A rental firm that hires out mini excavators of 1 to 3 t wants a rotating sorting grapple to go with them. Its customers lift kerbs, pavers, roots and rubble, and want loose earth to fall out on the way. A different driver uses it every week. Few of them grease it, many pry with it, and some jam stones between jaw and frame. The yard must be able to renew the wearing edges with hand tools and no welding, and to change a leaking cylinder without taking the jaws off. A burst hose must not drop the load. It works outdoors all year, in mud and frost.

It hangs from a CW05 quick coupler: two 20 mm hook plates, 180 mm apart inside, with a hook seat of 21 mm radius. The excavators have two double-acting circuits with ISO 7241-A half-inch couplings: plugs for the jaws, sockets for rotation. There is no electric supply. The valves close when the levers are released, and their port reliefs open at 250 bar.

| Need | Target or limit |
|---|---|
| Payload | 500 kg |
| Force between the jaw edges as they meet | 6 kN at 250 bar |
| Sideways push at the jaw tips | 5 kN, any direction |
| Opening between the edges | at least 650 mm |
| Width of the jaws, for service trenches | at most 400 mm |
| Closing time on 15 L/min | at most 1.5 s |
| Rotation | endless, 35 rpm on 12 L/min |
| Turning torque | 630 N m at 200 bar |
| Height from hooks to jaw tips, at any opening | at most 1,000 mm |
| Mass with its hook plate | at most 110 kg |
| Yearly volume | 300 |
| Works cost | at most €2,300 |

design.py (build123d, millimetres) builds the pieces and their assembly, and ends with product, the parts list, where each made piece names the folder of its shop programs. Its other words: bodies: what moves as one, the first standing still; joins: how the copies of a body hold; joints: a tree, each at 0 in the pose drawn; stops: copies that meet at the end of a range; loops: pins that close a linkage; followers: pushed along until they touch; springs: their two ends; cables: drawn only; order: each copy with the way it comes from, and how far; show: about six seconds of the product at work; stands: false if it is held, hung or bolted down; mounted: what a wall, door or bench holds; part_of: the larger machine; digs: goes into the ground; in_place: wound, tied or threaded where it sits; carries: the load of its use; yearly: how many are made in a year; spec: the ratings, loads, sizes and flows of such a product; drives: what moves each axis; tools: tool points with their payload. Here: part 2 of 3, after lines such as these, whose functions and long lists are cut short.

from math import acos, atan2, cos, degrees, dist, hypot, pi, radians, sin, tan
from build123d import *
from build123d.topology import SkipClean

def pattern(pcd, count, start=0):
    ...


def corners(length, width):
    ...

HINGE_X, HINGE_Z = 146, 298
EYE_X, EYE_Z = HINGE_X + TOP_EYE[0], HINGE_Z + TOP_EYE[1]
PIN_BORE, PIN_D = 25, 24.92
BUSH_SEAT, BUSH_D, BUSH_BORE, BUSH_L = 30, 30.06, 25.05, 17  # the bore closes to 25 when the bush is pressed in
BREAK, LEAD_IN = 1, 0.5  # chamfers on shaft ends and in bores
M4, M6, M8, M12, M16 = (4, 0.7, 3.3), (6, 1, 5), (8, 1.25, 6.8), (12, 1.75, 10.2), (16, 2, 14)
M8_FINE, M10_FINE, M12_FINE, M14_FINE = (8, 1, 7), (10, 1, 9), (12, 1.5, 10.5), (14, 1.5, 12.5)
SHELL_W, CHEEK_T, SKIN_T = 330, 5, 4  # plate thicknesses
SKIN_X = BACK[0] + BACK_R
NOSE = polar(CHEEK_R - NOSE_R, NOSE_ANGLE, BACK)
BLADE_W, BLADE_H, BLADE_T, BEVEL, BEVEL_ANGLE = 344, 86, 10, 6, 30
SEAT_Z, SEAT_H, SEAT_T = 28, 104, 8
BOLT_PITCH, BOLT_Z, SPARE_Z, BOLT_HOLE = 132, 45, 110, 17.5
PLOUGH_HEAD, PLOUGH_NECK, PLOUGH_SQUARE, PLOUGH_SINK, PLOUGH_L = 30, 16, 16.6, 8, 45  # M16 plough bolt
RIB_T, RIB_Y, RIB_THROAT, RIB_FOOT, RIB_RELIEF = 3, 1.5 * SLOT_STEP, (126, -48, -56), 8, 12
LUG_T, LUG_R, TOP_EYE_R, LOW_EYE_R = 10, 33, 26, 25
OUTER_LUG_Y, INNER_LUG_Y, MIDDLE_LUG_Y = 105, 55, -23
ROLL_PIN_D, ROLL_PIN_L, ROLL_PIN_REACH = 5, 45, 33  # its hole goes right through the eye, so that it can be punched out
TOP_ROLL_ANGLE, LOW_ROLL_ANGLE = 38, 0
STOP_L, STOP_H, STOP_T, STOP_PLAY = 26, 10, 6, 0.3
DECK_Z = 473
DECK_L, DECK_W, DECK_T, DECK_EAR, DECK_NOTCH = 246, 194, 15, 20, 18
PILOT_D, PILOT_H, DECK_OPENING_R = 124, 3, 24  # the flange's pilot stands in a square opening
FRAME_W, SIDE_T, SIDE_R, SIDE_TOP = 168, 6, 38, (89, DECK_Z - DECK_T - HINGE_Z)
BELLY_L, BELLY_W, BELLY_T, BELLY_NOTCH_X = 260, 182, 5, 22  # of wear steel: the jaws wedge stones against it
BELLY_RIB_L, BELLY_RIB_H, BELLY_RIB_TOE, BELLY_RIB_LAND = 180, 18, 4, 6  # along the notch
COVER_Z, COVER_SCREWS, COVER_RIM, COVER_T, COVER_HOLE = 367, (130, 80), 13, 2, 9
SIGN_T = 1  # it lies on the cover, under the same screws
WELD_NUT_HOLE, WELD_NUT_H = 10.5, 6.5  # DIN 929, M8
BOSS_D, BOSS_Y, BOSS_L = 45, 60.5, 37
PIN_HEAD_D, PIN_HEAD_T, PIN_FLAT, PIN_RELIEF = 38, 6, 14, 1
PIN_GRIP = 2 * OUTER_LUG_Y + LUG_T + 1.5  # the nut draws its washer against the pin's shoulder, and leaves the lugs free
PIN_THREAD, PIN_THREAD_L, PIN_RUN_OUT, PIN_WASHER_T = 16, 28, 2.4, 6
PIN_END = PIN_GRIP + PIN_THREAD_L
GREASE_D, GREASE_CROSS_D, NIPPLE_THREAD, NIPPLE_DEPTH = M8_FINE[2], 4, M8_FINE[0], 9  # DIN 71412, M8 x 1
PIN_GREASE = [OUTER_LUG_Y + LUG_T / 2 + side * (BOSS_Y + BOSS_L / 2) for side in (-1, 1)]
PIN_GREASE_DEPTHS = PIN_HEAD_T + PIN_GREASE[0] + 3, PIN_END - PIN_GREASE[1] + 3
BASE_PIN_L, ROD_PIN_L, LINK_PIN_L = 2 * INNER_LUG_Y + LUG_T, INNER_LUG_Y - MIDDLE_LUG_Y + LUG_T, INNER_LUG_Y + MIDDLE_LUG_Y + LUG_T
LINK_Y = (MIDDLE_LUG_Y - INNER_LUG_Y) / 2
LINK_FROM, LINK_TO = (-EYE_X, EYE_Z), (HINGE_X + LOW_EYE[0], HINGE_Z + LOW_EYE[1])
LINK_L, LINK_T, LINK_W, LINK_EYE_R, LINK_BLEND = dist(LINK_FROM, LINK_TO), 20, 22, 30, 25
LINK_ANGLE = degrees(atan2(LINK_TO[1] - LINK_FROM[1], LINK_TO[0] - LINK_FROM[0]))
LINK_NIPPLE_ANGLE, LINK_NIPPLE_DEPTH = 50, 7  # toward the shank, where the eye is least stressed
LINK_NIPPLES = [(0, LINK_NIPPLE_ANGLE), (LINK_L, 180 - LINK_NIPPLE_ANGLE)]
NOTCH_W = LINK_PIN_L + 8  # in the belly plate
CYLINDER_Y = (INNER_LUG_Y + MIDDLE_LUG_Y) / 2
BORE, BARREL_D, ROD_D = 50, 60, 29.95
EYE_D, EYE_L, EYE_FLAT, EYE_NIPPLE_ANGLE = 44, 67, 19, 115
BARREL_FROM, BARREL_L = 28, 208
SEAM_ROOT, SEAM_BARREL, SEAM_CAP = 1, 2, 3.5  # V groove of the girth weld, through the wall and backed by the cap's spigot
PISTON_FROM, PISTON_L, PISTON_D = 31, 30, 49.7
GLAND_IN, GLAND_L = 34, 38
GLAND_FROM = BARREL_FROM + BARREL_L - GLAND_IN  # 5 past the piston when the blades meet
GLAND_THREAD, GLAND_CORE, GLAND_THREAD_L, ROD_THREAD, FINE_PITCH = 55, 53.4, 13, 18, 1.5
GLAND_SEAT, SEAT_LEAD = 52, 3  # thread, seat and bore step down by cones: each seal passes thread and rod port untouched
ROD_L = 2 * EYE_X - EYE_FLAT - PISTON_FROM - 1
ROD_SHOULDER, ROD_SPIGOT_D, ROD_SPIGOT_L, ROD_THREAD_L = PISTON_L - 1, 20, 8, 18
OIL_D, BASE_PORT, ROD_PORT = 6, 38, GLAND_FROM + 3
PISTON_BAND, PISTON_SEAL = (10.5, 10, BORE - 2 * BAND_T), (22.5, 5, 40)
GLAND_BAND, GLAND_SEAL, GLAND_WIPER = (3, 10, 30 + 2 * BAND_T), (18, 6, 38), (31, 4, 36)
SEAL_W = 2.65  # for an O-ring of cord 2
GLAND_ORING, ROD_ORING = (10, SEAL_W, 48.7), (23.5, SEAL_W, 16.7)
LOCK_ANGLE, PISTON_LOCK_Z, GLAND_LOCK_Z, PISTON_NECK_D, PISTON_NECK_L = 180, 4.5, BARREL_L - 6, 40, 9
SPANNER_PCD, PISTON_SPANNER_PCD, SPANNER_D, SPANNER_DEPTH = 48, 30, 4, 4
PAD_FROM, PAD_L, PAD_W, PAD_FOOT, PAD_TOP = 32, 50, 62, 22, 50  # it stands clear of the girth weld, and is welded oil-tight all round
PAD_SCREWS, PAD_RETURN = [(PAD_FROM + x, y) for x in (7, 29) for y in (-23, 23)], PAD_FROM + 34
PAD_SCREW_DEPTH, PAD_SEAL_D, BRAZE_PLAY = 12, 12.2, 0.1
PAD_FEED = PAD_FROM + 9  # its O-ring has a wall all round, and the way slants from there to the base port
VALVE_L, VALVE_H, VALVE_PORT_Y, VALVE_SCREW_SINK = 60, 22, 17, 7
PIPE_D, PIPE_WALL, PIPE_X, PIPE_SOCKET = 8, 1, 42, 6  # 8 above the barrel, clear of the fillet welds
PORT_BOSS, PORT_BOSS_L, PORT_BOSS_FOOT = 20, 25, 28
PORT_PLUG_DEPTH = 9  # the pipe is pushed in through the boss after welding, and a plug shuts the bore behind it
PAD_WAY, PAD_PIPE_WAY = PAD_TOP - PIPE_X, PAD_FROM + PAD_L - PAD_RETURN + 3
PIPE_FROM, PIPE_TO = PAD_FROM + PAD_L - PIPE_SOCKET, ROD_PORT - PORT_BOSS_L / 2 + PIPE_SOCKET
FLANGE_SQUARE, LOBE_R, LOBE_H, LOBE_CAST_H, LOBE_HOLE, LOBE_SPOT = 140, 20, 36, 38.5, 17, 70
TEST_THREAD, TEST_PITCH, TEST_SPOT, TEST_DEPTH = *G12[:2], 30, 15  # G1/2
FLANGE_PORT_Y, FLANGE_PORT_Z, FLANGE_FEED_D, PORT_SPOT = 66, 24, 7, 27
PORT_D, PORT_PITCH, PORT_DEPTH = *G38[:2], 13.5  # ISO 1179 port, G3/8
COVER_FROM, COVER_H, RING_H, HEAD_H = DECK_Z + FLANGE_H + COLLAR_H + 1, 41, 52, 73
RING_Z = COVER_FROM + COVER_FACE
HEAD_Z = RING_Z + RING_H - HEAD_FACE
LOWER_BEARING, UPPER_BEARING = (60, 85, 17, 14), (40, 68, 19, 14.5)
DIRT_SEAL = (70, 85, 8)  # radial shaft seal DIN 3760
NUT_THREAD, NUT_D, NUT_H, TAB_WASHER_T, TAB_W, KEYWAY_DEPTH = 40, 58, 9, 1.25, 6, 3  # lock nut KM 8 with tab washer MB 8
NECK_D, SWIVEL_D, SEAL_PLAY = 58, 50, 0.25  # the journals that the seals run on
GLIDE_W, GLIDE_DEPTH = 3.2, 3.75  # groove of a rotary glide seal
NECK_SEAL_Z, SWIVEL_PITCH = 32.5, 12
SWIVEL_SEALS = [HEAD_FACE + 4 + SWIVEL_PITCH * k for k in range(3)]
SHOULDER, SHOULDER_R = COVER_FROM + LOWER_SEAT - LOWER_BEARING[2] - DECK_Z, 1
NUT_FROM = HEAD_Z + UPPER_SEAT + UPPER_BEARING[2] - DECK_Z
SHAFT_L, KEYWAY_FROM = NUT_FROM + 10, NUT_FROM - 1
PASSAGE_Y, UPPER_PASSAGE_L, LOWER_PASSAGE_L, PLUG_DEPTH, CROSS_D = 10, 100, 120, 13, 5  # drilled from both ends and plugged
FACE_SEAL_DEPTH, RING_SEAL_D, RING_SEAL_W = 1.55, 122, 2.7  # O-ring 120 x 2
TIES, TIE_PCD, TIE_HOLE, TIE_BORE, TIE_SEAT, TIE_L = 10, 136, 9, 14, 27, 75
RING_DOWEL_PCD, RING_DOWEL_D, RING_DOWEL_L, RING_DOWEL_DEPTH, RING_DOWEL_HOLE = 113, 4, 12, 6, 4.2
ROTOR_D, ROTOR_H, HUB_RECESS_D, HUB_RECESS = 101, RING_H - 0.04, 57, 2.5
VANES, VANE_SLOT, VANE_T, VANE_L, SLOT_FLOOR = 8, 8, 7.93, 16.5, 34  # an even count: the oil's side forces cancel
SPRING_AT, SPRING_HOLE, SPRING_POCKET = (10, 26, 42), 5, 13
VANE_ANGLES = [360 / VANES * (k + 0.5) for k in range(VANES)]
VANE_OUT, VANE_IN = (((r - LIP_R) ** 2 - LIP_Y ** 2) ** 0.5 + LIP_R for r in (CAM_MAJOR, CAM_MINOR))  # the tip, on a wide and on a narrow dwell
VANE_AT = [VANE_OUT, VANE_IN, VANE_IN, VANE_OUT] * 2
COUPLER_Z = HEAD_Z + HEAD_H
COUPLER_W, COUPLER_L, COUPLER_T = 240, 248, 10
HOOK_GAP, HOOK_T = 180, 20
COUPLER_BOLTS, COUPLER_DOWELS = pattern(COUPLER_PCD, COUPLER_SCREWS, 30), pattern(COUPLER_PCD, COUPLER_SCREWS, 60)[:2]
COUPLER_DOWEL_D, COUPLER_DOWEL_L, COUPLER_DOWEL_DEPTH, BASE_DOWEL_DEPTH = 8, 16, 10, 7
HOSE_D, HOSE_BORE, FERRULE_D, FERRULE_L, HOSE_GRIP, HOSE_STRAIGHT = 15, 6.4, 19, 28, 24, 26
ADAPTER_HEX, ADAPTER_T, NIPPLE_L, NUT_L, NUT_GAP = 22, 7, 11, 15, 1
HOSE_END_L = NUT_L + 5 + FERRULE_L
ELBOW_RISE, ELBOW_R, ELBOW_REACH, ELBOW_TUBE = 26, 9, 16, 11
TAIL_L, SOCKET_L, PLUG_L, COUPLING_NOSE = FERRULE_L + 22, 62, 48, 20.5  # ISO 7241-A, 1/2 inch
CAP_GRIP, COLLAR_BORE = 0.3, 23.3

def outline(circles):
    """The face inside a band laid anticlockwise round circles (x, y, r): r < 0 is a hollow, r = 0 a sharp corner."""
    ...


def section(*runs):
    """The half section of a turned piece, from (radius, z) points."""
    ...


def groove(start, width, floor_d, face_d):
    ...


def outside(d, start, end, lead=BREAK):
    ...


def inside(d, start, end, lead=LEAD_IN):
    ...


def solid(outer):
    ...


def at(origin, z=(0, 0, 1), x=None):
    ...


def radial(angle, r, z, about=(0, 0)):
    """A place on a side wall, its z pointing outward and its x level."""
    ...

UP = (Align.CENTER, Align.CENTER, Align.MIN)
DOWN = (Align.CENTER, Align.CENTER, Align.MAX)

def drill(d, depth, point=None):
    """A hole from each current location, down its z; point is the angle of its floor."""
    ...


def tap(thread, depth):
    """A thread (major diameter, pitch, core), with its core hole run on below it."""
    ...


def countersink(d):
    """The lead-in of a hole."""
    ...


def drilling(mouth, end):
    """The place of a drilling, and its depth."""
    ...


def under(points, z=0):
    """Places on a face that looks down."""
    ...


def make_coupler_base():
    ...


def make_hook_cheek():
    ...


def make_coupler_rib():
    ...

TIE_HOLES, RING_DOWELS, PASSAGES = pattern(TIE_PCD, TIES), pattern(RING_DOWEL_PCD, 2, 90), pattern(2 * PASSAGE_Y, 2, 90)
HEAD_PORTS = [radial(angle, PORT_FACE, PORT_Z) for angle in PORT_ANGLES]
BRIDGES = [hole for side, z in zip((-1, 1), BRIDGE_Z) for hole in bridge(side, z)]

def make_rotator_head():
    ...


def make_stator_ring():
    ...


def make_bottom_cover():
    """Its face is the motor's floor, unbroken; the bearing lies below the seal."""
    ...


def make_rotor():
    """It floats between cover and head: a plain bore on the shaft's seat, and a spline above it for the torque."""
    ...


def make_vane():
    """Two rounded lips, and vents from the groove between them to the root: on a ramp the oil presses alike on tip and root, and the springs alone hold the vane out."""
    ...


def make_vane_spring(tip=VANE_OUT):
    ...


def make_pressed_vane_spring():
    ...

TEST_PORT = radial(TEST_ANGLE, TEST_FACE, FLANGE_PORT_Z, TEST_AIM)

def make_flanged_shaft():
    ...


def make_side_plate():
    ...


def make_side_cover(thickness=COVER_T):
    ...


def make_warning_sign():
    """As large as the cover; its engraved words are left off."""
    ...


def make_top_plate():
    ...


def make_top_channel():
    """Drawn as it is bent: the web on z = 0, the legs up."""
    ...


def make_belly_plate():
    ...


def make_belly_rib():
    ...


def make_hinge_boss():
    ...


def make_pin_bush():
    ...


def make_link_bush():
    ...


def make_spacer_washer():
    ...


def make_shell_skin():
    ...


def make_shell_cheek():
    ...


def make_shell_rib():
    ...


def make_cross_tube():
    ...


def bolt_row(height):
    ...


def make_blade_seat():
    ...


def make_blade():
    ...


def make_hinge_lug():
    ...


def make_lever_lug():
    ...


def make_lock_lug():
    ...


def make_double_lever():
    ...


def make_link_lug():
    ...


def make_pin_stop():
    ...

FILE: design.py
# ================================================================ pins and link
MAIN_PIN = [*outside(PIN_HEAD_D, -PIN_HEAD_T, 0)[:2], (PIN_HEAD_D / 2, 0), (PIN_D / 2, 0), *outside(PIN_D, 0, PIN_GRIP, LEAD_IN)[2:], (PIN_THREAD / 2, PIN_GRIP), *outside(PIN_THREAD, 0, PIN_END)[2:]]


def make_main_pin():
    with BuildPart() as part:
        revolve(solid(MAIN_PIN), Axis.Z)
        with Locations((0, 0, PIN_RELIEF)):
            Torus(PIN_D / 2, PIN_RELIEF, mode=Mode.SUBTRACT)
        with Locations((0, -PIN_FLAT)):
            Box(PIN_HEAD_D, PIN_HEAD_D, PIN_HEAD_T, align=(Align.CENTER, Align.MAX, Align.MAX), mode=Mode.SUBTRACT)
        # a grease way from each end to the gap between two bushes
        for end, way, outlet, depth in zip((-PIN_HEAD_T, PIN_END), (-1, 1), PIN_GREASE, PIN_GREASE_DEPTHS):
            with Locations(at((0, 0, end), (0, 0, way))):
                drill(GREASE_D, depth)
                drill(NIPPLE_THREAD, NIPPLE_DEPTH)
            with Locations(radial(0, PIN_D / 2, outlet)):
                drill(GREASE_CROSS_D, PIN_D / 2)
    return part.part


def flush_pin(length):
    with BuildPart() as part:
        revolve(solid(outside(PIN_D, 0, length)), Axis.Z)
        with Locations(radial(0, PIN_D / 2, LUG_T / 2)):
            drill(ROLL_PIN_D, PIN_D)
    return part.part


def make_base_pin():
    return flush_pin(BASE_PIN_L)


def make_rod_pin():
    return flush_pin(ROD_PIN_L)


def make_link_pin():
    return flush_pin(LINK_PIN_L)


def link_blank():
    rise = LINK_W / 2 + LINK_BLEND
    run = ((LINK_EYE_R + LINK_BLEND) ** 2 - rise ** 2) ** 0.5
    return outline([(0, 0, LINK_EYE_R), (run, -rise, -LINK_BLEND), (LINK_L - run, -rise, -LINK_BLEND), (LINK_L, 0, LINK_EYE_R), (LINK_L - run, rise, -LINK_BLEND), (run, rise, -LINK_BLEND)])


def make_timing_link():
    with BuildPart() as part:
        extrude(link_blank(), LINK_T / 2, both=True)
        with Locations([(x, 0, LINK_T / 2) for x, _ in LINK_NIPPLES]):
            drill(BUSH_SEAT, LINK_T)
            countersink(BUSH_SEAT)
        with Locations([radial(angle, LINK_EYE_R, 0, (x, 0)) for x, angle in LINK_NIPPLES]):
            tap(M8_FINE, LINK_NIPPLE_DEPTH)
            drill(GREASE_CROSS_D, LINK_EYE_R * 2 / 3)
    return part.part


# ================================================================ cylinder
EYE = outside(EYE_D, -EYE_L / 2, EYE_L / 2), inside(BUSH_SEAT, -EYE_L / 2, EYE_L / 2)
CAP_SEAM, SEAM_R = BARREL_FROM - EYE_FLAT, BORE / 2 + SEAM_ROOT
CAP = [(BARREL_D / 2 - 3, 0), (BARREL_D / 2, 2), (BARREL_D / 2, CAP_SEAM - SEAM_CAP), (SEAM_R, CAP_SEAM), (BORE / 2 - 0.05, CAP_SEAM), *outside(BORE - 0.1, 0, PISTON_FROM - EYE_FLAT, 0.5)[2:]]
BARREL_RELIEF = (BARREL_L - GLAND_THREAD_L - 3, 3, GLAND_THREAD + 0.2)
BORE_L = BARREL_L - GLAND_IN - SEAT_LEAD - 1
BARREL_OUTSIDE = [(SEAM_R, 0), (BARREL_D / 2, SEAM_BARREL), *outside(BARREL_D, 0, BARREL_L, LEAD_IN)[2:]]
BARREL_INSIDE = [*inside(GLAND_THREAD, 0, BARREL_L)[:2], (GLAND_THREAD / 2, BARREL_RELIEF[0]), (GLAND_CORE / 2, BARREL_RELIEF[0]), (GLAND_SEAT / 2, BARREL_RELIEF[0] - SEAT_LEAD),
                 (GLAND_SEAT / 2, BORE_L + SEAT_LEAD), (BORE / 2, BORE_L), *inside(BORE, 0, 0, 0.3)[2:]]
PISTON_FLOOR = PISTON_L - ROD_SPIGOT_L - 0.5
PISTON_INSIDE = [*inside(ROD_SPIGOT_D, 0, PISTON_L, BREAK)[:2], (ROD_SPIGOT_D / 2, PISTON_FLOOR), (ROD_THREAD / 2, PISTON_FLOOR), (ROD_THREAD / 2, 0)]
PISTON = [*outside(PISTON_NECK_D, 0, 0)[:2], (PISTON_NECK_D / 2, PISTON_NECK_L), *outside(PISTON_D, PISTON_NECK_L, PISTON_L, LEAD_IN)]
PISTON_LOCK, GLAND_LOCK = radial(LOCK_ANGLE, PISTON_NECK_D / 2, PISTON_LOCK_Z), radial(LOCK_ANGLE, BARREL_D / 2, GLAND_LOCK_Z)
GLAND_THREAD_FROM = GLAND_IN - GLAND_THREAD_L
GLAND = [*outside(42, 0, 0)[:2], (21, 6), *outside(GLAND_SEAT - 0.06, 6, 0)[:2], (GLAND_SEAT / 2 - 0.03, GLAND_THREAD_FROM), (GLAND_THREAD / 2, GLAND_THREAD_FROM + 1.5), (GLAND_THREAD / 2, GLAND_IN),
         (BARREL_D / 2, GLAND_IN), *outside(BARREL_D, 0, GLAND_L)[2:]]
GLAND_BORE = inside(ROD_D + 0.25, 0, GLAND_L)
GLAND_RELIEF = (GLAND_IN - 3, 3, GLAND_THREAD - 2.4)
ROD = [*outside(ROD_THREAD, 0, 0, 1.2)[:2], (ROD_THREAD / 2, ROD_SHOULDER - ROD_SPIGOT_L), *outside(ROD_SPIGOT_D - 0.06, ROD_SHOULDER - ROD_SPIGOT_L + 0.5, 0, 0.5)[1:2], (ROD_SPIGOT_D / 2 - 0.03, ROD_SHOULDER),
       *outside(ROD_D, ROD_SHOULDER, 0)[:2], *outside(ROD_D, 0, ROD_L, 4)[2:]]
ROD_RELIEF = (ROD_THREAD_L, 3, ROD_THREAD - 2.4)


def make_cylinder_eye():
    with BuildPart() as part:
        revolve(section(*EYE), Axis.Z)
        with Locations((EYE_FLAT, 0)):
            Box(EYE_D, EYE_D, EYE_L, align=(Align.MIN, Align.CENTER, Align.CENTER), mode=Mode.SUBTRACT)
        with Locations(radial(EYE_NIPPLE_ANGLE, EYE_D / 2, 0)):
            drill(NIPPLE_THREAD, EYE_D / 4)
    return part.part


def make_base_cap():
    with BuildPart() as part:
        revolve(solid(CAP), Axis.Z)
    return part.part


def make_barrel():
    with BuildPart() as part:
        revolve(section(BARREL_OUTSIDE, BARREL_INSIDE), Axis.Z)
        revolve(groove(*BARREL_RELIEF, BORE), Axis.Z, mode=Mode.SUBTRACT)
        with Locations([radial(0, BARREL_D / 2, z - BARREL_FROM) for z in (BASE_PORT, ROD_PORT)]):
            drill(OIL_D, BARREL_D / 4)
        with Locations(GLAND_LOCK):
            drill(M4[0], BARREL_D / 4)
    return part.part


def make_piston():
    with BuildPart() as part:
        revolve(section(PISTON, PISTON_INSIDE), Axis.Z)
        for size in (PISTON_BAND, PISTON_SEAL):
            revolve(groove(*size, BORE), Axis.Z, mode=Mode.SUBTRACT)
        with Locations(under(pattern(PISTON_SPANNER_PCD, 2))):
            drill(SPANNER_D, SPANNER_DEPTH)
        with Locations(PISTON_LOCK):
            drill(M4[0], PISTON_NECK_D / 2)
    return part.part


def make_gland():
    with BuildPart() as part:
        revolve(section(GLAND, GLAND_BORE), Axis.Z)
        for size in (GLAND_BAND, GLAND_SEAL, GLAND_WIPER):
            revolve(groove(*size, ROD_D), Axis.Z, mode=Mode.SUBTRACT)
        for size in (GLAND_ORING, GLAND_RELIEF):
            revolve(groove(*size, GLAND_THREAD + 1), Axis.Z, mode=Mode.SUBTRACT)
        with Locations([(x, y, GLAND_L) for x, y in pattern(SPANNER_PCD, 2)]):
            drill(SPANNER_D, SPANNER_DEPTH)
    return part.part


def make_piston_rod():
    with BuildPart() as part:
        revolve(solid(ROD), Axis.Z)
        for size in (ROD_ORING, ROD_RELIEF):
            revolve(groove(*size, ROD_SPIGOT_D + 1), Axis.Z, mode=Mode.SUBTRACT)
    return part.part


PAD_FEED_WAY = drilling((PAD_FEED, 0, PAD_TOP), (BASE_PORT, 0, BARREL_D / 2))


def make_valve_pad():
    """x along the barrel, z up from its axis."""
    with BuildPart() as part:
        with Locations((PAD_FROM, 0, PAD_FOOT)):
            Box(PAD_L, PAD_W, PAD_TOP - PAD_FOOT, align=(Align.MIN, Align.CENTER, Align.MIN))
        Cylinder(BARREL_D / 2, 4 * PAD_L, rotation=(0, 90, 0), mode=Mode.SUBTRACT)
        with Locations((0, 0, PAD_TOP)):
            with Locations(PAD_SCREWS):
                tap(M6, PAD_SCREW_DEPTH)
            with Locations((PAD_FEED, 0), (PAD_RETURN, 0)):
                drill(PAD_SEAL_D, FACE_SEAL_DEPTH)
            with Locations((PAD_RETURN, 0)):
                drill(CROSS_D, PAD_WAY)
        with Locations(PAD_FEED_WAY[0]):
            drill(OIL_D, PAD_TOP)
        with Locations(at((PAD_FROM + PAD_L, 0, PIPE_X), (1, 0, 0))):
            drill(PIPE_D + BRAZE_PLAY, PIPE_SOCKET)
            drill(CROSS_D, PAD_PIPE_WAY)
    return part.part


def make_port_boss():
    with BuildPart() as part:
        with Locations((0, 0, PORT_BOSS_FOOT)):
            Box(PORT_BOSS_L, PORT_BOSS, PAD_TOP - PORT_BOSS_FOOT, align=UP)
        Cylinder(BARREL_D / 2, 2 * PORT_BOSS_L, rotation=(0, 90, 0), mode=Mode.SUBTRACT)
        Cylinder(OIL_D / 2, PIPE_X, align=UP, mode=Mode.SUBTRACT)
        with Locations(at((PORT_BOSS_L / 2, 0, PIPE_X), (1, 0, 0))):
            tap(M10_FINE, PORT_PLUG_DEPTH)
            drill(PIPE_D + BRAZE_PLAY, PORT_BOSS_L)
    return part.part


def make_oil_pipe():
    with BuildPart() as part:
        revolve(groove(0, PIPE_TO - PIPE_FROM, PIPE_D - 2 * PIPE_WALL, PIPE_D), Axis.Z)
    return part.part


# ================================================================ bought parts
def hexagon(across_flats, z=0):
    with BuildSketch(Plane.XY.offset(z)) as sketch:
        RegularPolygon(across_flats / 2, 6, major_radius=False)
    return sketch.sketch


def ring(bore, d, height):
    with BuildPart() as part:
        revolve(groove(0, height, bore, d), Axis.Z)
    return part.part


def pin(d, length):
    with BuildPart() as part:
        revolve(solid(outside(d, 0, length, d / 10)), Axis.Z)
    return part.part


def o_ring(bore, cord=2):
    with BuildPart() as part:
        Torus((bore + cord) / 2, cord / 2)
    return part.part


def cap_screw(d, length):
    head, key = {6: (10, 5), 8: (13, 6), 12: (18, 10), 16: (24, 14)}[d]
    with BuildPart() as part:
        revolve(solid([*outside(d, -length, 0, 0.6)[:2], (d / 2, 0), (head / 2, 0), *outside(head, 0, d, d / 10)[2:]]), Axis.Z)
        extrude(hexagon(key, d), -0.55 * d, mode=Mode.SUBTRACT)
    return part.part


def set_screw(d, length):
    with BuildPart() as part:
        revolve(solid([*outside(d, -length, 0, 0.6)[:2], (d / 2, 0)]), Axis.Z)
        extrude(hexagon(d / 2), -0.39 * length, mode=Mode.SUBTRACT)
    return part.part


def nut(d, across_flats, height, collar=0):
    with BuildPart() as part:
        extrude(hexagon(across_flats), height)
        revolve(solid(outside(across_flats * 1.16, 0, height, across_flats * 0.08)), Axis.Z, mode=Mode.INTERSECT)
        if collar:
            revolve(solid([(0.47 * across_flats, height), (0.4 * across_flats, height + collar)]), Axis.Z)
        Cylinder(d / 2, height + collar, align=UP, mode=Mode.SUBTRACT)
    return part.part


def make_weld_nut():
    with BuildPart() as part:
        extrude(hexagon(14), WELD_NUT_H)
        Cylinder(WELD_NUT_HOLE / 2 - 0.1, 0.9, align=DOWN)
        Cylinder(M8[0] / 2, 3 * WELD_NUT_H, mode=Mode.SUBTRACT)
    return part.part


def make_plough_bolt():
    cone = (PLOUGH_HEAD - PLOUGH_NECK) / 2
    with BuildPart() as part:
        revolve(solid([*outside(16, -PLOUGH_L, 0)[:2], (8, -cone), (PLOUGH_HEAD / 2, 0)]), Axis.Z)
        with BuildSketch(Plane.XY.offset(1 - BLADE_T)):
            RectangleRounded(PLOUGH_NECK + 0.2, PLOUGH_NECK + 0.2, 2)
        extrude(amount=BLADE_T - 2)
    return part.part


def make_grease_nipple():
    with BuildPart() as part:
        revolve(solid([(4, -5.5), (4, 0), (2.4, 0), (2.4, 6), (3.25, 7.5), (2.2, 10)]), Axis.Z)
        extrude(hexagon(9), 3.5)
    return part.part


def make_test_plug():
    with BuildPart() as part:
        revolve(solid([(TEST_THREAD / 2, -12), (TEST_THREAD / 2, 0), (14.5, 0), *outside(29, 0, 11, 2)[2:]]), Axis.Z)
        extrude(hexagon(12, 11), -9, mode=Mode.SUBTRACT)
    return part.part

def raceway(bearing):
    """The cup's track, from its wide end to its narrow one; z = 0 is the cone's back face."""
    _, d, width, cup = bearing
    return [(d / 2 - 2, width - cup), (d / 2 - 2 - cup * tan(radians(13)), width)]


def bearing_cup(bearing):
    _, d, width, cup = bearing
    with BuildPart() as part:
        revolve(section([(d / 2, width - cup), *outside(d, 0, width, LEAD_IN)[2:]], raceway(bearing)[::-1]), Axis.Z)
    return part.part


def bearing_cone(bearing):
    """The inner ring, with its rollers and cage as the band that they sweep."""
    bore, _, width, _ = bearing
    (wide, low), (narrow, high) = raceway(bearing)
    with BuildPart() as part:
        revolve(section([(bore / 2 + 5, 0), (bore / 2 + 5, low - 1), (wide - 0.02, low), (narrow - 0.02, high)], inside(bore, 0, width, SHOULDER_R)), Axis.Z)
    return part.part


def glide_seal(d):
    """A PTFE ring, pressed on the shaft by the O-ring behind it; z = 0 is its middle."""
    cord, slipper = 2.62, 1.5
    with BuildPart() as part:
        revolve(groove(0.1 - GLIDE_W / 2, GLIDE_W - 0.2, d - 0.2, d + 2 * slipper + 0.2), Axis.Z)
        Torus(d / 2 + slipper + cord / 2, cord / 2)
    return part.part


def make_dirt_seal():
    """A rubber-covered case, its lip turned outward."""
    inner, outer, height = DIRT_SEAL[0] / 2, DIRT_SEAL[1] / 2 + 0.15, DIRT_SEAL[2]
    with BuildPart() as part:
        revolve(section([(outer - 2, 0), (outer, 0), (outer, height), (inner + 1, height), (inner + 1, 4), (inner - 0.4, 2), (inner + 1, 0.8), (inner + 2.5, 0.8), (inner + 2.5, height - 2), (outer - 2, height - 2)]), Axis.Z)
    return part.part


def make_shaft_nut():
    with BuildPart() as part:
        revolve(section([(NUT_D / 2 - 4, 0), (NUT_D / 2, 2.3), *outside(NUT_D, 0, NUT_H, LEAD_IN)[2:]], [(NUT_THREAD / 2, NUT_H), (NUT_THREAD / 2, 0)]), Axis.Z)
        with PolarLocations(NUT_D / 2, 4):
            Box(5, TAB_W, NUT_H, align=UP, mode=Mode.SUBTRACT)
    return part.part


def make_tab_washer():
    """Its inner tab lies in the shaft's keyway, and an outer one is bent up into a slot of the nut; the spare tabs are left off."""
    with BuildPart() as part:
        revolve(groove(0, TAB_WASHER_T, NUT_THREAD + 0.1, NUT_D - 8), Axis.Z)
        with Locations((NUT_THREAD / 2 - KEYWAY_DEPTH + 0.5, 0)):
            Box((NUT_D - NUT_THREAD) / 2 + KEYWAY_DEPTH - 1, TAB_W - 0.2, TAB_WASHER_T, align=(Align.MIN, Align.CENTER, Align.MIN))
        with Locations((NUT_D / 2 - 0.5, 0)):
            Box(TAB_WASHER_T, TAB_W - 0.2, NUT_H / 2, align=(Align.MAX, Align.CENTER, Align.MIN))
    return part.part


def make_rod_seal():
    """A U-cup, its lips toward the oil."""
    inner, outer, height = ROD_D / 2, GLAND_SEAL[2] / 2, GLAND_SEAL[1] - 1
    with BuildPart() as part:
        revolve(section([(inner - 0.3, 0), (inner + 1.1, 0), (inner + 1.6, 3), (outer - 1.6, 3), (outer - 1.1, 0), (outer + 0.3, 0), (outer, height), (inner + 0.1, height)]), Axis.Z)
    return part.part


def make_check_valve():
    """Flanged on the pad: one way to the base end, one to the pipe."""
    with BuildPart() as part:
        with BuildSketch():
            with Locations((PAD_FROM + PAD_L - VALVE_L / 2, 0)):
                Rectangle(VALVE_L, PAD_W)
        extrude(amount=VALVE_H)
        chamfer(part.edges().group_by(Axis.Z)[-1], 1.5)
        with Locations([(x, y, VALVE_H) for x, y in PAD_SCREWS]):
            drill(6.6, VALVE_H)
            drill(11, VALVE_SCREW_SINK)
        for side, x in ((-1, PAD_FEED), (1, PAD_RETURN)):
            port = Vector(PAD_FROM + PAD_L, side * VALVE_PORT_Y, VALVE_H / 2)
            with Locations(at(port, (1, 0, 0))):
                drill(PORT_D, PORT_DEPTH)
            way = Vector(x, 0, VALVE_H / 2) - port + Vector(PORT_DEPTH - 3, 0, 0)
            with Locations(at((x, 0, VALVE_H / 2), way)):
                drill(CROSS_D, way.length)
            with Locations((x, 0)):
                Cylinder(OIL_D / 2, VALVE_H / 2 + 3, align=UP, mode=Mode.SUBTRACT)
    return part.part


def make_port_adapter():
    with BuildPart() as part:
        revolve(groove(-NIPPLE_L, 2 * NIPPLE_L + ADAPTER_T, HOSE_BORE, PORT_D), Axis.Z)
        extrude(hexagon(ADAPTER_HEX), ADAPTER_T)
        Cylinder(HOSE_BORE / 2, 4 * NIPPLE_L, mode=Mode.SUBTRACT)
    return part.part


def ferrule(start):
    return section(outside(FERRULE_D, start, start + FERRULE_L), [(HOSE_BORE / 2, start + FERRULE_L), (HOSE_BORE / 2, start)])


def make_hose_end():
    """Swivel nut and crimped ferrule; z = 0 is the nut's mouth."""
    with BuildPart() as part:
        extrude(hexagon(ADAPTER_HEX), NUT_L)
        Cylinder(ELBOW_TUBE / 2 + 1, HOSE_END_L - 1, align=UP)
        revolve(ferrule(HOSE_END_L - FERRULE_L), Axis.Z)
        Cylinder(HOSE_BORE / 2, HOSE_END_L, align=UP, mode=Mode.SUBTRACT)
        with Locations((0, 0, HOSE_END_L)):
            drill(HOSE_D, HOSE_GRIP)
        Cylinder(PORT_D / 2, NIPPLE_L - NUT_GAP, align=UP, mode=Mode.SUBTRACT)
    return part.part


def make_hose_elbow():
    with BuildPart() as part:
        extrude(hexagon(ADAPTER_HEX), NUT_L)
        Cylinder(HOSE_BORE / 2, NUT_L, align=UP, mode=Mode.SUBTRACT)
        Cylinder(PORT_D / 2, NIPPLE_L - NUT_GAP, align=UP, mode=Mode.SUBTRACT)
        with BuildLine(Plane.XZ) as path:
            FilletPolyline((0, NUT_L - 1), (0, ELBOW_RISE), (ELBOW_REACH + 1, ELBOW_RISE), radius=ELBOW_R)
        with BuildSketch(Plane.XY.offset(NUT_L - 1)):
            Circle(ELBOW_TUBE / 2)
            Circle(HOSE_BORE / 2, mode=Mode.SUBTRACT)
        sweep(path=path.line)
        with Locations(at((ELBOW_REACH, 0, ELBOW_RISE), (1, 0, 0))):
            add(ring(HOSE_BORE, FERRULE_D, FERRULE_L))
    return part.part


def make_hose_tail():
    """Crimped ferrule with a G3/8 stud; z = 0 is where the hose goes in."""
    with BuildPart() as part:
        revolve(ferrule(0), Axis.Z)
        revolve(groove(FERRULE_L, TAIL_L - FERRULE_L, HOSE_BORE, ELBOW_TUBE + 3), Axis.Z)
        extrude(hexagon(ADAPTER_HEX, TAIL_L - ADAPTER_T), ADAPTER_T)
        revolve(groove(TAIL_L, NIPPLE_L, HOSE_BORE, PORT_D), Axis.Z)
        Cylinder(HOSE_BORE / 2, TAIL_L, align=UP, mode=Mode.SUBTRACT)
        Cylinder(HOSE_D / 2, HOSE_GRIP, align=UP, mode=Mode.SUBTRACT)
    return part.part


def make_coupling_socket():
    with BuildPart() as part:
        extrude(hexagon(27, 6), 14)
        revolve(solid([(12, 0), (12, 20), (16, 20), (16, 28), (19, 29), (19, 40), (17.5, 42), (17.5, 52), (19, 54), *outside(38, 0, SOCKET_L)[2:]]), Axis.Z)
        Cylinder(PORT_D / 2, NIPPLE_L + 2, align=UP, mode=Mode.SUBTRACT)
        with Locations((0, 0, SOCKET_L)):
            drill(COUPLING_NOSE, 24)
    return part.part


def make_coupling_plug():
    with BuildPart() as part:
        extrude(hexagon(27, 6), 14)
        revolve(solid([(12, 0), (12, 20), (COUPLING_NOSE / 2, 20), *outside(COUPLING_NOSE, 0, PLUG_L)[2:]]), Axis.Z)
        Cylinder(PORT_D / 2, NIPPLE_L + 2, align=UP, mode=Mode.SUBTRACT)
    return part.part


def tether(top, top_r):
    """The strap from a dust cap down to its collar on the coupling's neck."""
    with BuildSketch(Plane.XZ) as sketch:
        with BuildLine():
            for out in (0, 2):
                ThreePointArc((14, 4 - out), (top / 2 + 20 + out, top / 2 + 2), (top_r, top + out))
            Line((14, 4), (14, 2))
            Line((top_r, top), (top_r, top + 2))
        make_face()
    return sketch.sketch


def make_dust_plug():
    with BuildPart() as part:
        revolve(solid([(COUPLING_NOSE / 2 + CAP_GRIP, SOCKET_L - 14), (COUPLING_NOSE / 2 + CAP_GRIP, SOCKET_L), (20, SOCKET_L), *outside(40, 0, SOCKET_L + 5)[2:]]), Axis.Z)
        revolve(groove(1, 4, COLLAR_BORE, 33), Axis.Z)
        extrude(tether(SOCKET_L + 1.5, 18), 3, both=True)
    return part.part


def make_dust_cap():
    with BuildPart() as part:
        revolve(section([(COUPLING_NOSE / 2 - CAP_GRIP, 22), (13.5, 22), (14, PLUG_L), (17, PLUG_L + 1), (17, PLUG_L + 4), (0, PLUG_L + 4), (0, PLUG_L), (COUPLING_NOSE / 2 - CAP_GRIP, PLUG_L)]), Axis.Z)
        revolve(groove(1, 4, COLLAR_BORE, 33), Axis.Z)
        extrude(tether(PLUG_L + 1.5, 15), 3, both=True)
    return part.part


# ================================================================ places
LEFT, RIGHT = -1, 1
SIDES = (LEFT, RIGHT)
DECK_UNDER, BELLY_TOP, COUPLER_TOP = DECK_Z - DECK_T, HINGE_Z - SIDE_R, COUPLER_Z + COUPLER_T
FRAME_X, FRAME_Y, FRAME_Z = (1, 0, 0), (0, 1, 0), (0, 0, 1)
CYLINDER = at((-EYE_X, CYLINDER_Y, EYE_Z), FRAME_X, FRAME_Z)
BARREL_TOP = Pos(-EYE_X, CYLINDER_Y, EYE_Z)
LINK = at((LINK_FROM[0], LINK_Y, LINK_FROM[1]), (0, -1, 0), FRAME_X) * Rot(0, 0, LINK_ANGLE)
EYES = [at((side * EYE_X, CYLINDER_Y, EYE_Z), (0, side, 0), (-side, 0, 0)) for side in SIDES]
HEAD, FLANGE = Pos(0, 0, HEAD_Z), Pos(0, 0, DECK_Z)
FLIP = Rot(180, 0, 0)


def shell(side, y=0):
    return at((side * HINGE_X, y, HINGE_Z), (0, -side, 0), (side, 0, 0))


def lip(side, out, z):
    """A place on the lower edge of a shell, its z pointing out of the jaw."""
    return at((side * (HINGE_X + SKIN_X + out), 0, z), (side, 0, 0), (0, side, 0))


def across(x, y, z, way=1, angle=0):
    """A place on a pin's axis; its x leans by angle from the frame's x toward its z."""
    return at((x, y, z), (0, way, 0), (cos(radians(angle)), 0, sin(radians(angle))))


def on_hinge(side):
    return at((side * HINGE_X, -OUTER_LUG_Y - LUG_T / 2, HINGE_Z), FRAME_Y, (-1, 0, 0))


def on_cylinder(z):
    return CYLINDER * Pos(0, 0, z)


FLUSH_PINS = [across(-EYE_X, INNER_LUG_Y + LUG_T / 2, EYE_Z, -1, 180 - TOP_ROLL_ANGLE), across(EYE_X, INNER_LUG_Y + LUG_T / 2, EYE_Z, -1, TOP_ROLL_ANGLE),
              across(LINK_TO[0], -INNER_LUG_Y - LUG_T / 2, LINK_TO[1], 1, LOW_ROLL_ANGLE)]
BOSSES = [across(side * HINGE_X, way * BOSS_Y, HINGE_Z, way) for side in SIDES for way in (-1, 1)]
COVERS = [at((0, way * FRAME_W / 2, COVER_Z), (0, way, 0), FRAME_X) for way in (-1, 1)]
COVER_BOLTS = [cover * Pos(x, y, COVER_T + SIGN_T) for cover in COVERS for x, y in corners(*COVER_SCREWS)]
BLADE_BOLTS = [lip(side, 0, 0) * Pos(x, y) for side in SIDES for x, y in bolt_row(BOLT_Z)]
ROTOR_Z = RING_Z + (RING_H - ROTOR_H) / 2
BEARINGS = FLANGE * Pos(0, 0, SHOULDER), FLANGE * Pos(0, 0, NUT_FROM) * FLIP
VANE_PLACES = [Pos(0, 0, ROTOR_Z) * Rot(0, 0, angle) * Pos(tip, 0) for angle, tip in zip(VANE_ANGLES, VANE_AT)]
SPRINGS = [(k, radial(VANE_ANGLES[k], SLOT_FLOOR, ROTOR_Z + z)) for tip in (VANE_OUT, VANE_IN) for k in range(VANES) if VANE_AT[k] == tip for z in SPRING_AT]
LEAD_PORTS = [HEAD * port for port in HEAD_PORTS]
JAW_PORTS = [FLANGE * radial(angle, FLANGE_PORT_Y, FLANGE_PORT_Z) for angle in (-90, 90)]
VALVE_PORTS = [BARREL_TOP * at((PAD_FROM + PAD_L, way * VALVE_PORT_Y, PAD_TOP + VALVE_H / 2), FRAME_X, FRAME_Y) for way in (-1, 1)]
ON_ADAPTER = Pos(0, 0, ADAPTER_T + NUT_GAP)
ELBOWS = [port * ON_ADAPTER * Rot(0, 0, turn) for port, turn in zip(JAW_PORTS, (0, 160))]
HOSE_ENDS = [port * ON_ADAPTER for port in LEAD_PORTS + VALVE_PORTS]
# the lead hoses' free ends, in the order of their ports: where the hose goes in, which way the coupling points, and where its strap lies
TAILS = [at(start, way) * Rot(0, 0, turn) for start, way, turn in (((262, 172, 690), (48, -8, -28), 0), ((-290, 190, 674), (-40, -2, -30), 0),
                                                                   ((-305, 155, 686), (-40, -4, -30), 60), ((250, 200, 668), (38, -12, -31), 90))]
COUPLINGS = [tail * Pos(0, 0, TAIL_L) for tail in TAILS]
WASHER_T = {8: 2, 12: 2.5, 16: 3}
# corners of the coils that the lead hoses lie in
LEAD_HOSES = [
    [(71, 228, 675), (184, 243, 713), (253, 164, 736), (267, 60, 735), (239, -34, 740), (179, -115, 741), (85, -138, 756), (10, -90, 796), (-13, 7, 807), (7, 106, 801), (67, 185, 784), (163, 212, 745)],
    [(-94, 228, 673), (-192, 206, 710), (-224, 116, 735), (-214, 19, 727), (-189, -76, 731), (-120, -151, 743), (-24, -121, 749), (23, -33, 758), (35, 65, 755), (2, 153, 739), (-81, 208, 720), (-184, 214, 725)],
    [(-185, 170, 676), (-253, 141, 744), (-238, 45, 749), (-211, -42, 751), (-164, -119, 755), (-80, -140, 759), (-17, -76, 765), (10, 9, 774), (7, 99, 766), (-37, 177, 750), (-118, 207, 743), (-202, 186, 736)],
    [(178, 176, 687), (250, 121, 715), (256, 31, 721), (228, -51, 723), (178, -121, 727), (97, -151, 744), (19, -115, 769), (-9, -33, 789), (-8, 54, 788), (22, 133, 781), (78, 195, 762), (152, 218, 723)],
]


def lead_hose(k):
    """Coiled round a hook cheek, from its ferrule on the head to the one at its coupling."""
    points = [(HOSE_ENDS[k] * Pos(0, 0, HOSE_END_L + z)).position for z in (-HOSE_GRIP, HOSE_STRAIGHT)] + [Vector(p) for p in LEAD_HOSES[k]]
    points += [(TAILS[k] * Pos(0, 0, z)).position for z in (-HOSE_STRAIGHT, HOSE_GRIP)]
    with BuildPart() as part:
        with BuildLine() as path:
            here = points[0]
            for before, corner, after in zip(points, points[1:], points[2:]):
                reach = min((before - corner).length, (after - corner).length) / 2 - 0.5
                enter, leave = (corner + (p - corner).normalized() * reach for p in (before, after))
                Line(here, enter)
                TangentArc(enter, leave, tangent=corner - before)
                here = leave
            Line(here, points[-1])
        with BuildSketch(Plane(points[0], z_dir=points[1] - points[0])):
            Circle(HOSE_D / 2)
            Circle(HOSE_BORE / 2, mode=Mode.SUBTRACT)
        sweep(path=path.wire())
    return part.part


if __name__ == "__main__":
    hook_cheek, vane, vane_spring = make_hook_cheek(), make_vane(), make_vane_spring()
    pressed_vane_spring, side_plate, hinge_boss, pin_bush = make_pressed_vane_spring(), make_side_plate(), make_hinge_boss(), make_pin_bush()
    side_cover, shell_skin, cross_tube, shell_cheek = make_side_cover(), make_shell_skin(), make_cross_tube(), make_shell_cheek()
    shell_rib, blade_seat, hinge_lug, lock_lug = make_shell_rib(), make_blade_seat(), make_hinge_lug(), make_lock_lug()
    lever_lug, pin_stop, blade, plough_bolt = make_lever_lug(), make_pin_stop(), make_blade(), make_plough_bolt()
    main_pin, spacer_washer, link_bush, grease_nipple = make_main_pin(), make_spacer_washer(), make_link_bush(), make_grease_nipple()
    cylinder_eye, port_adapter, hose_end, hose_elbow = make_cylinder_eye(), make_port_adapter(), make_hose_end(), make_hose_elbow()
    hose_tail, coupling_socket, coupling_plug, dust_plug = make_hose_tail(), make_coupling_socket(), make_coupling_plug(), make_dust_plug()
    dust_cap, weld_nut, warning_sign = make_dust_cap(), make_weld_nut(), make_warning_sign()
    coupler_screw, tie_screw, flange_screw = cap_screw(12, 30), cap_screw(8, TIE_L), cap_screw(16, 55)
    cover_screw, valve_screw, oil_plug, flange_plug = cap_screw(8, 20), cap_screw(6, 25), set_screw(12, 10), set_screw(14, 10)
    washer_8, washer_12, washer_16, pin_washer = ring(8.4, 24, WASHER_T[8]), ring(13, 24, WASHER_T[12]), ring(17, 30, WASHER_T[16]), ring(17, 40, PIN_WASHER_T)
    lock_nut = nut(16, 24, 14.8, 4.8)
    coupler_dowel, ring_dowel, roll_pin = pin(COUPLER_DOWEL_D, COUPLER_DOWEL_L), pin(RING_DOWEL_D, RING_DOWEL_L), ring(3.4, ROLL_PIN_D, ROLL_PIN_L)
    swivel_seal, ring_seal, pad_seal = glide_seal(SWIVEL_D), o_ring(RING_SEAL_D - 2), o_ring(8)
    assembly = Compound(children=[
        Pos(0, 0, COUPLER_Z) * make_coupler_base(),  # Coupler base-1
        *[at((side * (HOOK_GAP + HOOK_T) / 2, 0, COUPLER_TOP), FRAME_X, FRAME_Y) * hook_cheek for side in SIDES],  # Hook cheek
        across(0, 0, COUPLER_TOP, -1) * make_coupler_rib(),  # Coupler rib-1
        *[Pos(x, y, COUPLER_TOP) * washer_12 for x, y in COUPLER_BOLTS],  # Coupler washer
        *[Pos(x, y, COUPLER_TOP + WASHER_T[12]) * coupler_screw for x, y in COUPLER_BOLTS],  # Coupler screw
        *[Pos(x, y, COUPLER_Z - COUPLER_DOWEL_DEPTH) * coupler_dowel for x, y in COUPLER_DOWELS],  # Coupler dowel
        HEAD * make_rotator_head(),  # Rotator head-1
        Pos(0, 0, RING_Z) * make_stator_ring(),  # Stator ring-1
        Pos(0, 0, COVER_FROM) * make_bottom_cover(),  # Bottom cover-1
        *[Pos(x, y, COVER_FROM + TIE_SEAT) * FLIP * tie_screw for x, y in TIE_HOLES],  # Tie screw
        *[Pos(x, y, RING_Z + RING_H - RING_DOWEL_DEPTH) * ring_dowel for x, y in RING_DOWELS],  # Ring dowel
        *[Pos(0, 0, z) * ring_seal for z in (RING_Z - FACE_SEAL_DEPTH / 2, RING_Z + RING_H + FACE_SEAL_DEPTH / 2)],  # Ring seal
        *[HEAD * Pos(0, 0, z) * swivel_seal for z in SWIVEL_SEALS],  # Swivel seal
        Pos(0, 0, COVER_FROM + NECK_SEAL_Z) * glide_seal(NECK_D),  # Neck seal-1
        Pos(0, 0, COVER_FROM) * make_dirt_seal(),  # Dirt seal-1
        *[HEAD * place * oil_plug for place, _ in BRIDGES],  # Head plug
        BEARINGS[0] * bearing_cup(LOWER_BEARING),  # Lower bearing cup-1
        BEARINGS[0] * bearing_cone(LOWER_BEARING),  # Lower bearing cone-1
        BEARINGS[1] * bearing_cup(UPPER_BEARING),  # Upper bearing cup-1
        BEARINGS[1] * bearing_cone(UPPER_BEARING),  # Upper bearing cone-1
        FLANGE * make_flanged_shaft(),  # Flanged shaft-1
        FLANGE * Pos(0, 0, NUT_FROM) * make_tab_washer(),  # Tab washer-1
        FLANGE * Pos(0, 0, NUT_FROM + TAB_WASHER_T) * make_shaft_nut(),  # Shaft nut-1
        *[FLANGE * Pos(x, y, SHAFT_L) * oil_plug for x, y in PASSAGES],  # Shaft plug
        *[FLANGE * place * flange_plug for place in under(PASSAGES, -PILOT_H)],  # Flange plug
        Pos(0, 0, ROTOR_Z) * make_rotor(),  # Rotor-1
        *[place * vane for place in VANE_PLACES],  # Vane
        *[place * vane_spring for k, place in SPRINGS if VANE_AT[k] == VANE_OUT],  # Vane spring
        *[place * pressed_vane_spring for k, place in SPRINGS if VANE_AT[k] == VANE_IN],  # Pressed vane spring
        FLANGE * TEST_PORT * make_test_plug(),  # Test plug-1
        *[Pos(x, y, DECK_Z + LOBE_H) * washer_16 for x, y in corners(FLANGE_SQUARE, FLANGE_SQUARE)],  # Flange washer
        *[Pos(x, y, DECK_Z + LOBE_H + WASHER_T[16]) * flange_screw for x, y in corners(FLANGE_SQUARE, FLANGE_SQUARE)],  # Flange screw
        Pos(0, 0, DECK_UNDER) * make_top_plate(),  # Top plate-1
        Pos(0, 0, DECK_UNDER) * FLIP * make_top_channel(),  # Top channel-1
        *[across(0, way * (FRAME_W - SIDE_T) / 2, HINGE_Z, -1) * side_plate for way in (-1, 1)],  # Side plate
        *[place * Pos(0, 0, -SIGN_T - COVER_T - SIDE_T) * FLIP * weld_nut for place in COVER_BOLTS],  # Weld nut
        Pos(0, 0, BELLY_TOP - BELLY_T) * make_belly_plate(),  # Belly plate-1
        across(BELLY_L / 2, LINK_Y + (NOTCH_W + BELLY_T) / 2 + BELLY_RIB_LAND, BELLY_TOP, -1) * make_belly_rib(),  # Belly rib-1
        *[boss * hinge_boss for boss in BOSSES],  # Hinge boss
        *[place * pin_bush for place in [boss * Pos(0, 0, z) for boss in BOSSES for z in (0, BOSS_L - BUSH_L)] + [eye * Pos(0, 0, z) for eye in EYES for z in (-EYE_L / 2, EYE_L / 2 - BUSH_L)]],  # Pin bush
        *[cover * side_cover for cover in COVERS],  # Side cover
        *[cover * Pos(0, 0, COVER_T) * warning_sign for cover in COVERS],  # Warning sign
        *[place * washer_8 for place in COVER_BOLTS],  # Cover washer
        *[place * Pos(0, 0, WASHER_T[8]) * cover_screw for place in COVER_BOLTS],  # Cover screw
        *[shell(side) * shell_skin for side in SIDES],  # Shell skin
        *[shell(side) * Pos(*NOSE) * cross_tube for side in SIDES],  # Cross tube
        *[shell(side, way * (SHELL_W - CHEEK_T) / 2) * shell_cheek for side in SIDES for way in (-1, 1)],  # Shell cheek
        *[shell(side, way * RIB_Y) * shell_rib for side in SIDES for way in (-1, 1)],  # Shell rib
        *[lip(side, 0, SEAT_Z) * blade_seat for side in SIDES],  # Blade seat
        *[shell(side, way * OUTER_LUG_Y) * hinge_lug for side in SIDES for way in (-1, 1)],  # Hinge lug
        *[shell(side, INNER_LUG_Y) * lock_lug for side in SIDES],  # Lock lug
        *[shell(LEFT, y) * lever_lug for y in (-INNER_LUG_Y, MIDDLE_LUG_Y)],  # Lever lug
        shell(RIGHT, MIDDLE_LUG_Y) * make_double_lever(),  # Double lever-1
        shell(RIGHT, -INNER_LUG_Y) * make_link_lug(),  # Link lug-1
        *[on_hinge(side) * Pos(0, -PIN_FLAT - STOP_PLAY, -STOP_T) * pin_stop for side in SIDES],  # Pin stop
        *[lip(side, SEAT_T, 0) * blade for side in SIDES],  # Blade
        *[place * Pos(0, 0, SEAT_T + BLADE_T) * plough_bolt for place in BLADE_BOLTS],  # Plough bolt
        *[place * FLIP * washer_16 for place in BLADE_BOLTS],  # Blade washer
        *[place * FLIP * Pos(0, 0, WASHER_T[16]) * lock_nut for place in BLADE_BOLTS],  # Blade nut
        *[on_hinge(side) * main_pin for side in SIDES],  # Main pin
        *[across(side * HINGE_X, way * (OUTER_LUG_Y - LUG_T / 2), HINGE_Z, -way) * spacer_washer for side in SIDES for way in (-1, 1)],  # Spacer washer
        *[on_hinge(side) * Pos(0, 0, PIN_GRIP) * pin_washer for side in SIDES],  # Pin washer
        *[on_hinge(side) * Pos(0, 0, PIN_GRIP + PIN_WASHER_T) * lock_nut for side in SIDES],  # Pin nut
        FLUSH_PINS[0] * make_base_pin(),  # Base pin-1
        FLUSH_PINS[1] * make_rod_pin(),  # Rod pin-1
        FLUSH_PINS[2] * make_link_pin(),  # Link pin-1
        *[place * radial(0, -ROLL_PIN_L / 2, LUG_T / 2) * roll_pin for place in FLUSH_PINS],  # Spring pin
        LINK * make_timing_link(),  # Timing link-1
        *[LINK * Pos(x, 0, -LINK_T / 2) * Rot(0, 0, angle) * link_bush for x, angle in LINK_NIPPLES],  # Link bush
        *[place * grease_nipple for place in [on_hinge(side) * end for side in SIDES for end in (Pos(0, 0, -PIN_HEAD_T) * FLIP, Pos(0, 0, PIN_END))]
          + [eye * radial(EYE_NIPPLE_ANGLE, EYE_D / 2, 0) for eye in EYES] + [LINK * radial(angle, LINK_EYE_R, 0, (x, 0)) for x, angle in LINK_NIPPLES]],  # Grease nipple
        *[eye * cylinder_eye for eye in EYES],  # Cylinder eye
        on_cylinder(EYE_FLAT) * make_base_cap(),  # Base cap-1
        on_cylinder(BARREL_FROM) * make_barrel(),  # Barrel-1
        BARREL_TOP * make_valve_pad(),  # Valve pad-1
        BARREL_TOP * Pos(ROD_PORT, 0) * make_port_boss(),  # Port boss-1
        CYLINDER * Pos(PIPE_X, 0, PIPE_FROM) * make_oil_pipe(),  # Oil pipe-1
        CYLINDER * Pos(PIPE_X, 0, ROD_PORT + PORT_BOSS_L / 2 + 1) * set_screw(10, 8),  # Boss plug-1
        on_cylinder(GLAND_FROM) * make_gland(),  # Gland-1
        on_cylinder(GLAND_FROM + GLAND_BAND[0]) * ring(ROD_D + 0.05, GLAND_BAND[2], GLAND_BAND[1] - 0.3),  # Rod guide band-1
        on_cylinder(GLAND_FROM + GLAND_SEAL[0]) * make_rod_seal(),  # Rod seal-1
        on_cylinder(GLAND_FROM + GLAND_WIPER[0]) * ring(ROD_D - 0.7, GLAND_WIPER[2], GLAND_WIPER[1] - 0.8),  # Wiper-1
        on_cylinder(GLAND_FROM + GLAND_ORING[0] + SEAL_W / 2) * o_ring(48),  # Gland seal-1
        on_cylinder(PISTON_FROM) * make_piston(),  # Piston-1
        on_cylinder(PISTON_FROM + PISTON_BAND[0]) * ring(PISTON_BAND[2], BORE - 0.06, PISTON_BAND[1] - 0.3),  # Piston guide band-1
        on_cylinder(PISTON_FROM + PISTON_SEAL[0]) * ring(PISTON_SEAL[2], BORE + 1.2, PISTON_SEAL[1] - 0.8),  # Piston seal-1
        on_cylinder(PISTON_FROM + 1) * make_piston_rod(),  # Piston rod-1
        on_cylinder(PISTON_FROM + 1 + ROD_ORING[0] + SEAL_W / 2) * o_ring(16),  # Rod end seal-1
        on_cylinder(PISTON_FROM) * radial(LOCK_ANGLE, ROD_THREAD / 2 + 10, PISTON_LOCK_Z) * set_screw(4, 10),  # Piston lock screw-1
        on_cylinder(BARREL_FROM) * radial(LOCK_ANGLE, GLAND_THREAD / 2 + 4, GLAND_LOCK_Z) * set_screw(4, 4),  # Gland lock screw-1
        BARREL_TOP * Pos(0, 0, PAD_TOP) * make_check_valve(),  # Check valve-1
        *[BARREL_TOP * Pos(x, 0, PAD_TOP - FACE_SEAL_DEPTH / 2) * pad_seal for x in (PAD_FEED, PAD_RETURN)],  # Pad seal
        *[BARREL_TOP * Pos(x, y, PAD_TOP + VALVE_H - VALVE_SCREW_SINK) * valve_screw for x, y in PAD_SCREWS],  # Valve screw
        *[port * port_adapter for port in LEAD_PORTS + VALVE_PORTS + JAW_PORTS],  # Port adapter
        *[place * hose_end for place in HOSE_ENDS],  # Hose end
        *[place * hose_elbow for place in ELBOWS],  # Hose elbow
        Pos() * lead_hose(0),  # Shut hose-1
        Pos() * lead_hose(1),  # Open hose-1
        Pos() * lead_hose(2),  # Left turn hose-1
        Pos() * lead_hose(3),  # Right turn hose-1
        *[place * hose_tail for place in TAILS],  # Hose tail
        *[place * coupling_socket for place in COUPLINGS[:2]],  # Coupling socket
        *[place * coupling_plug for place in COUPLINGS[2:]],  # Coupling plug
        COUPLINGS[0] * dust_plug,  # Blue dust plug-1
        COUPLINGS[1] * dust_plug,  # Red dust plug-1
        COUPLINGS[2] * dust_cap,  # Blue dust cap-1
        COUPLINGS[3] * dust_cap,  # Red dust cap-1
    ])


# ================================================================ product
def copies(name, *numbers):
    return [f"{name}-{k}" for k in numbers]


def first(name, count):
    return copies(name, *range(1, count + 1))


def point(place, z=0, x=0):
    return [round(v, 2) for v in (place * Pos(x, 0, z)).position]


def heading(place, sign=1):
    return [round(sign * v, 3) for v in place.z_axis.direction]


def piece(name, material, finish, **more):
    return {name: {"folder": name.lower().replace(" ", "_"), "material": material, "finish": finish, **more}}


def bought(name, what, finish=None, **more):
    return {name: {"bought": what, **({"finish": finish} if finish else {}), **more}}


def thread(male, d, pitch, start, end):
    """Along z if start and end are numbers."""
    return {"male": male, "d": d, "pitch": pitch, **{key: [0, 0, v] if isinstance(v, (int, float)) else list(v) for key, v in (("from", start), ("to", end))}}

def put(names, way, travel=40, **more):
    return {"put": [names] if isinstance(names, str) else names, "from": list(way), "travel": travel, **more}


def jaw_hose(elbow, way, end):
    """From an elbow on the flange, in a loop that gives the barrel its travel, to the check valve."""
    points = [point(elbow, ELBOW_RISE, ELBOW_REACH + FERRULE_L), *way, point(end, HOSE_END_L)]
    loop = [["frame", list(p), list((Vector(b) - Vector(a)).normalized())] for a, p, b in zip(points, points[1:], points[2:])]
    return {"d": HOSE_D, "finish": "black rubber", "through": [["frame", points[0], heading(elbow * Rot(0, 90, 0))], *loop, ["barrel", points[-1], heading(end, -1)]]}


S355, S235, WEAR, ALLOY, IRON, BRONZE = "structural steel S355", "mild steel S235", "wear steel 450 HB", "alloy steel 42CrMo4", "ductile iron", "phosphor bronze"
CASE = "case-hardening steel 16MnCr5"
BLACK, BLUE, ZINC = "#17171a paint", "#1683d2 paint", "zinc steel"
ABOVE, BELOW, FRONT, BEHIND = (0, 0, 1), (0, 0, -1), (0, -1, 0), (0, 1, 0)
SHELL_NAMES = {LEFT: "left shell", RIGHT: "right shell"}
INNER_LUGS = {LEFT: ["Lever lug-1", "Lever lug-2", "Lock lug-1"], RIGHT: ["Link lug-1", "Double lever-1", "Lock lug-2"]}


def own(side, name, count=1):
    """The copies of a piece that belong to one shell."""
    return copies(name, *range(1 + count * (side > 0), 1 + count + count * (side > 0)))


def shell_welds(side):
    (skin,), (tube,), (seat,), cheeks = own(side, "Shell skin"), own(side, "Cross tube"), own(side, "Blade seat"), own(side, "Shell cheek", 2)
    pairs = [(skin, tube), (skin, seat), (own(side, "Pin stop")[0], own(side, "Hinge lug", 2)[0])]
    pairs += [(cheek, other) for cheek in cheeks for other in (skin, tube, seat)]
    pairs += [(rib, other) for rib in own(side, "Shell rib", 2) for other in (skin, tube)]
    return pairs + [(name, tube) for name in own(side, "Hinge lug", 2) + INNER_LUGS[side]]


def shell_steps(side):
    inward = (-side, 0, 0)
    return [
        {"put": own(side, "Cross tube")},
        *[put(INNER_LUGS[side][k], way, 160) for k, way in ((1, FRONT), (0, FRONT), (2, BEHIND))],
        *[put(name, way, 100) for name, way in zip(own(side, "Shell rib", 2), (FRONT, BEHIND))],
        *[put(name, inward, 60) for name in own(side, "Hinge lug", 2)],
        put(own(side, "Pin stop"), FRONT),
        put(own(side, "Shell skin"), (0.7 * side, 0, 0.7), 120),
        put(own(side, "Blade seat"), BELOW),
        *[put(name, way) for name, way in zip(own(side, "Shell cheek", 2), (FRONT, BEHIND))],
        put(own(side, "Blade"), (side, 0, 0)),
        put(own(side, "Plough bolt", 3), (side, 0, 0), 60),
        put(own(side, "Blade washer", 3), inward),
        put(own(side, "Blade nut", 3), inward),
    ]


def shell_copies(side):
    return [name for step in shell_steps(side) for name in step["put"]]


def hinge_steps(side):
    return [put(own(side, "Spacer washer", 2), (-0.6 * side, 0, 0.8), 70), put(own(side, "Main pin"), FRONT, 300), put(own(side, "Pin washer"), BEHIND), put(own(side, "Pin nut"), BEHIND),
            *[put(name, way, 20) for name, way in zip(own(side, "Grease nipple", 2), (FRONT, BEHIND))]]


def bush_steps(*numbers):
    return [put(f"Pin bush-{k}", way, 25) for k, way in numbers]


def names_in(steps):
    return [name for step in steps for name in step.get("put", []) if name[0] != "@"]


def spring_name(k):
    out = VANE_AT.count(VANE_OUT) * len(SPRING_AT)
    return f"Vane spring-{k + 1}" if k < out else f"Pressed vane spring-{k + 1 - out}"


PLATE_STEPS = [[{"put": [f"Side plate-{k + 1}"]}, put(copies("Weld nut", *range(4 * k + 1, 4 * k + 5)), way, 20)] for k, way in enumerate((BEHIND, FRONT))]
BELLY_STEPS = [{"put": ["Belly plate-1"]}, put("Belly rib-1", ABOVE)]
FRAME_STEPS = [
    {"put": ["Top plate-1"]}, put("Top channel-1", BELOW), put("@front plate", FRONT), put("@back plate", BEHIND), put("@belly", BELOW),
    put(copies("Hinge boss", 1, 3), FRONT, 50), put(copies("Hinge boss", 2, 4), BEHIND, 50),
    *bush_steps(*zip(range(1, 9), (BEHIND, FRONT, FRONT, BEHIND) * 2)),
]
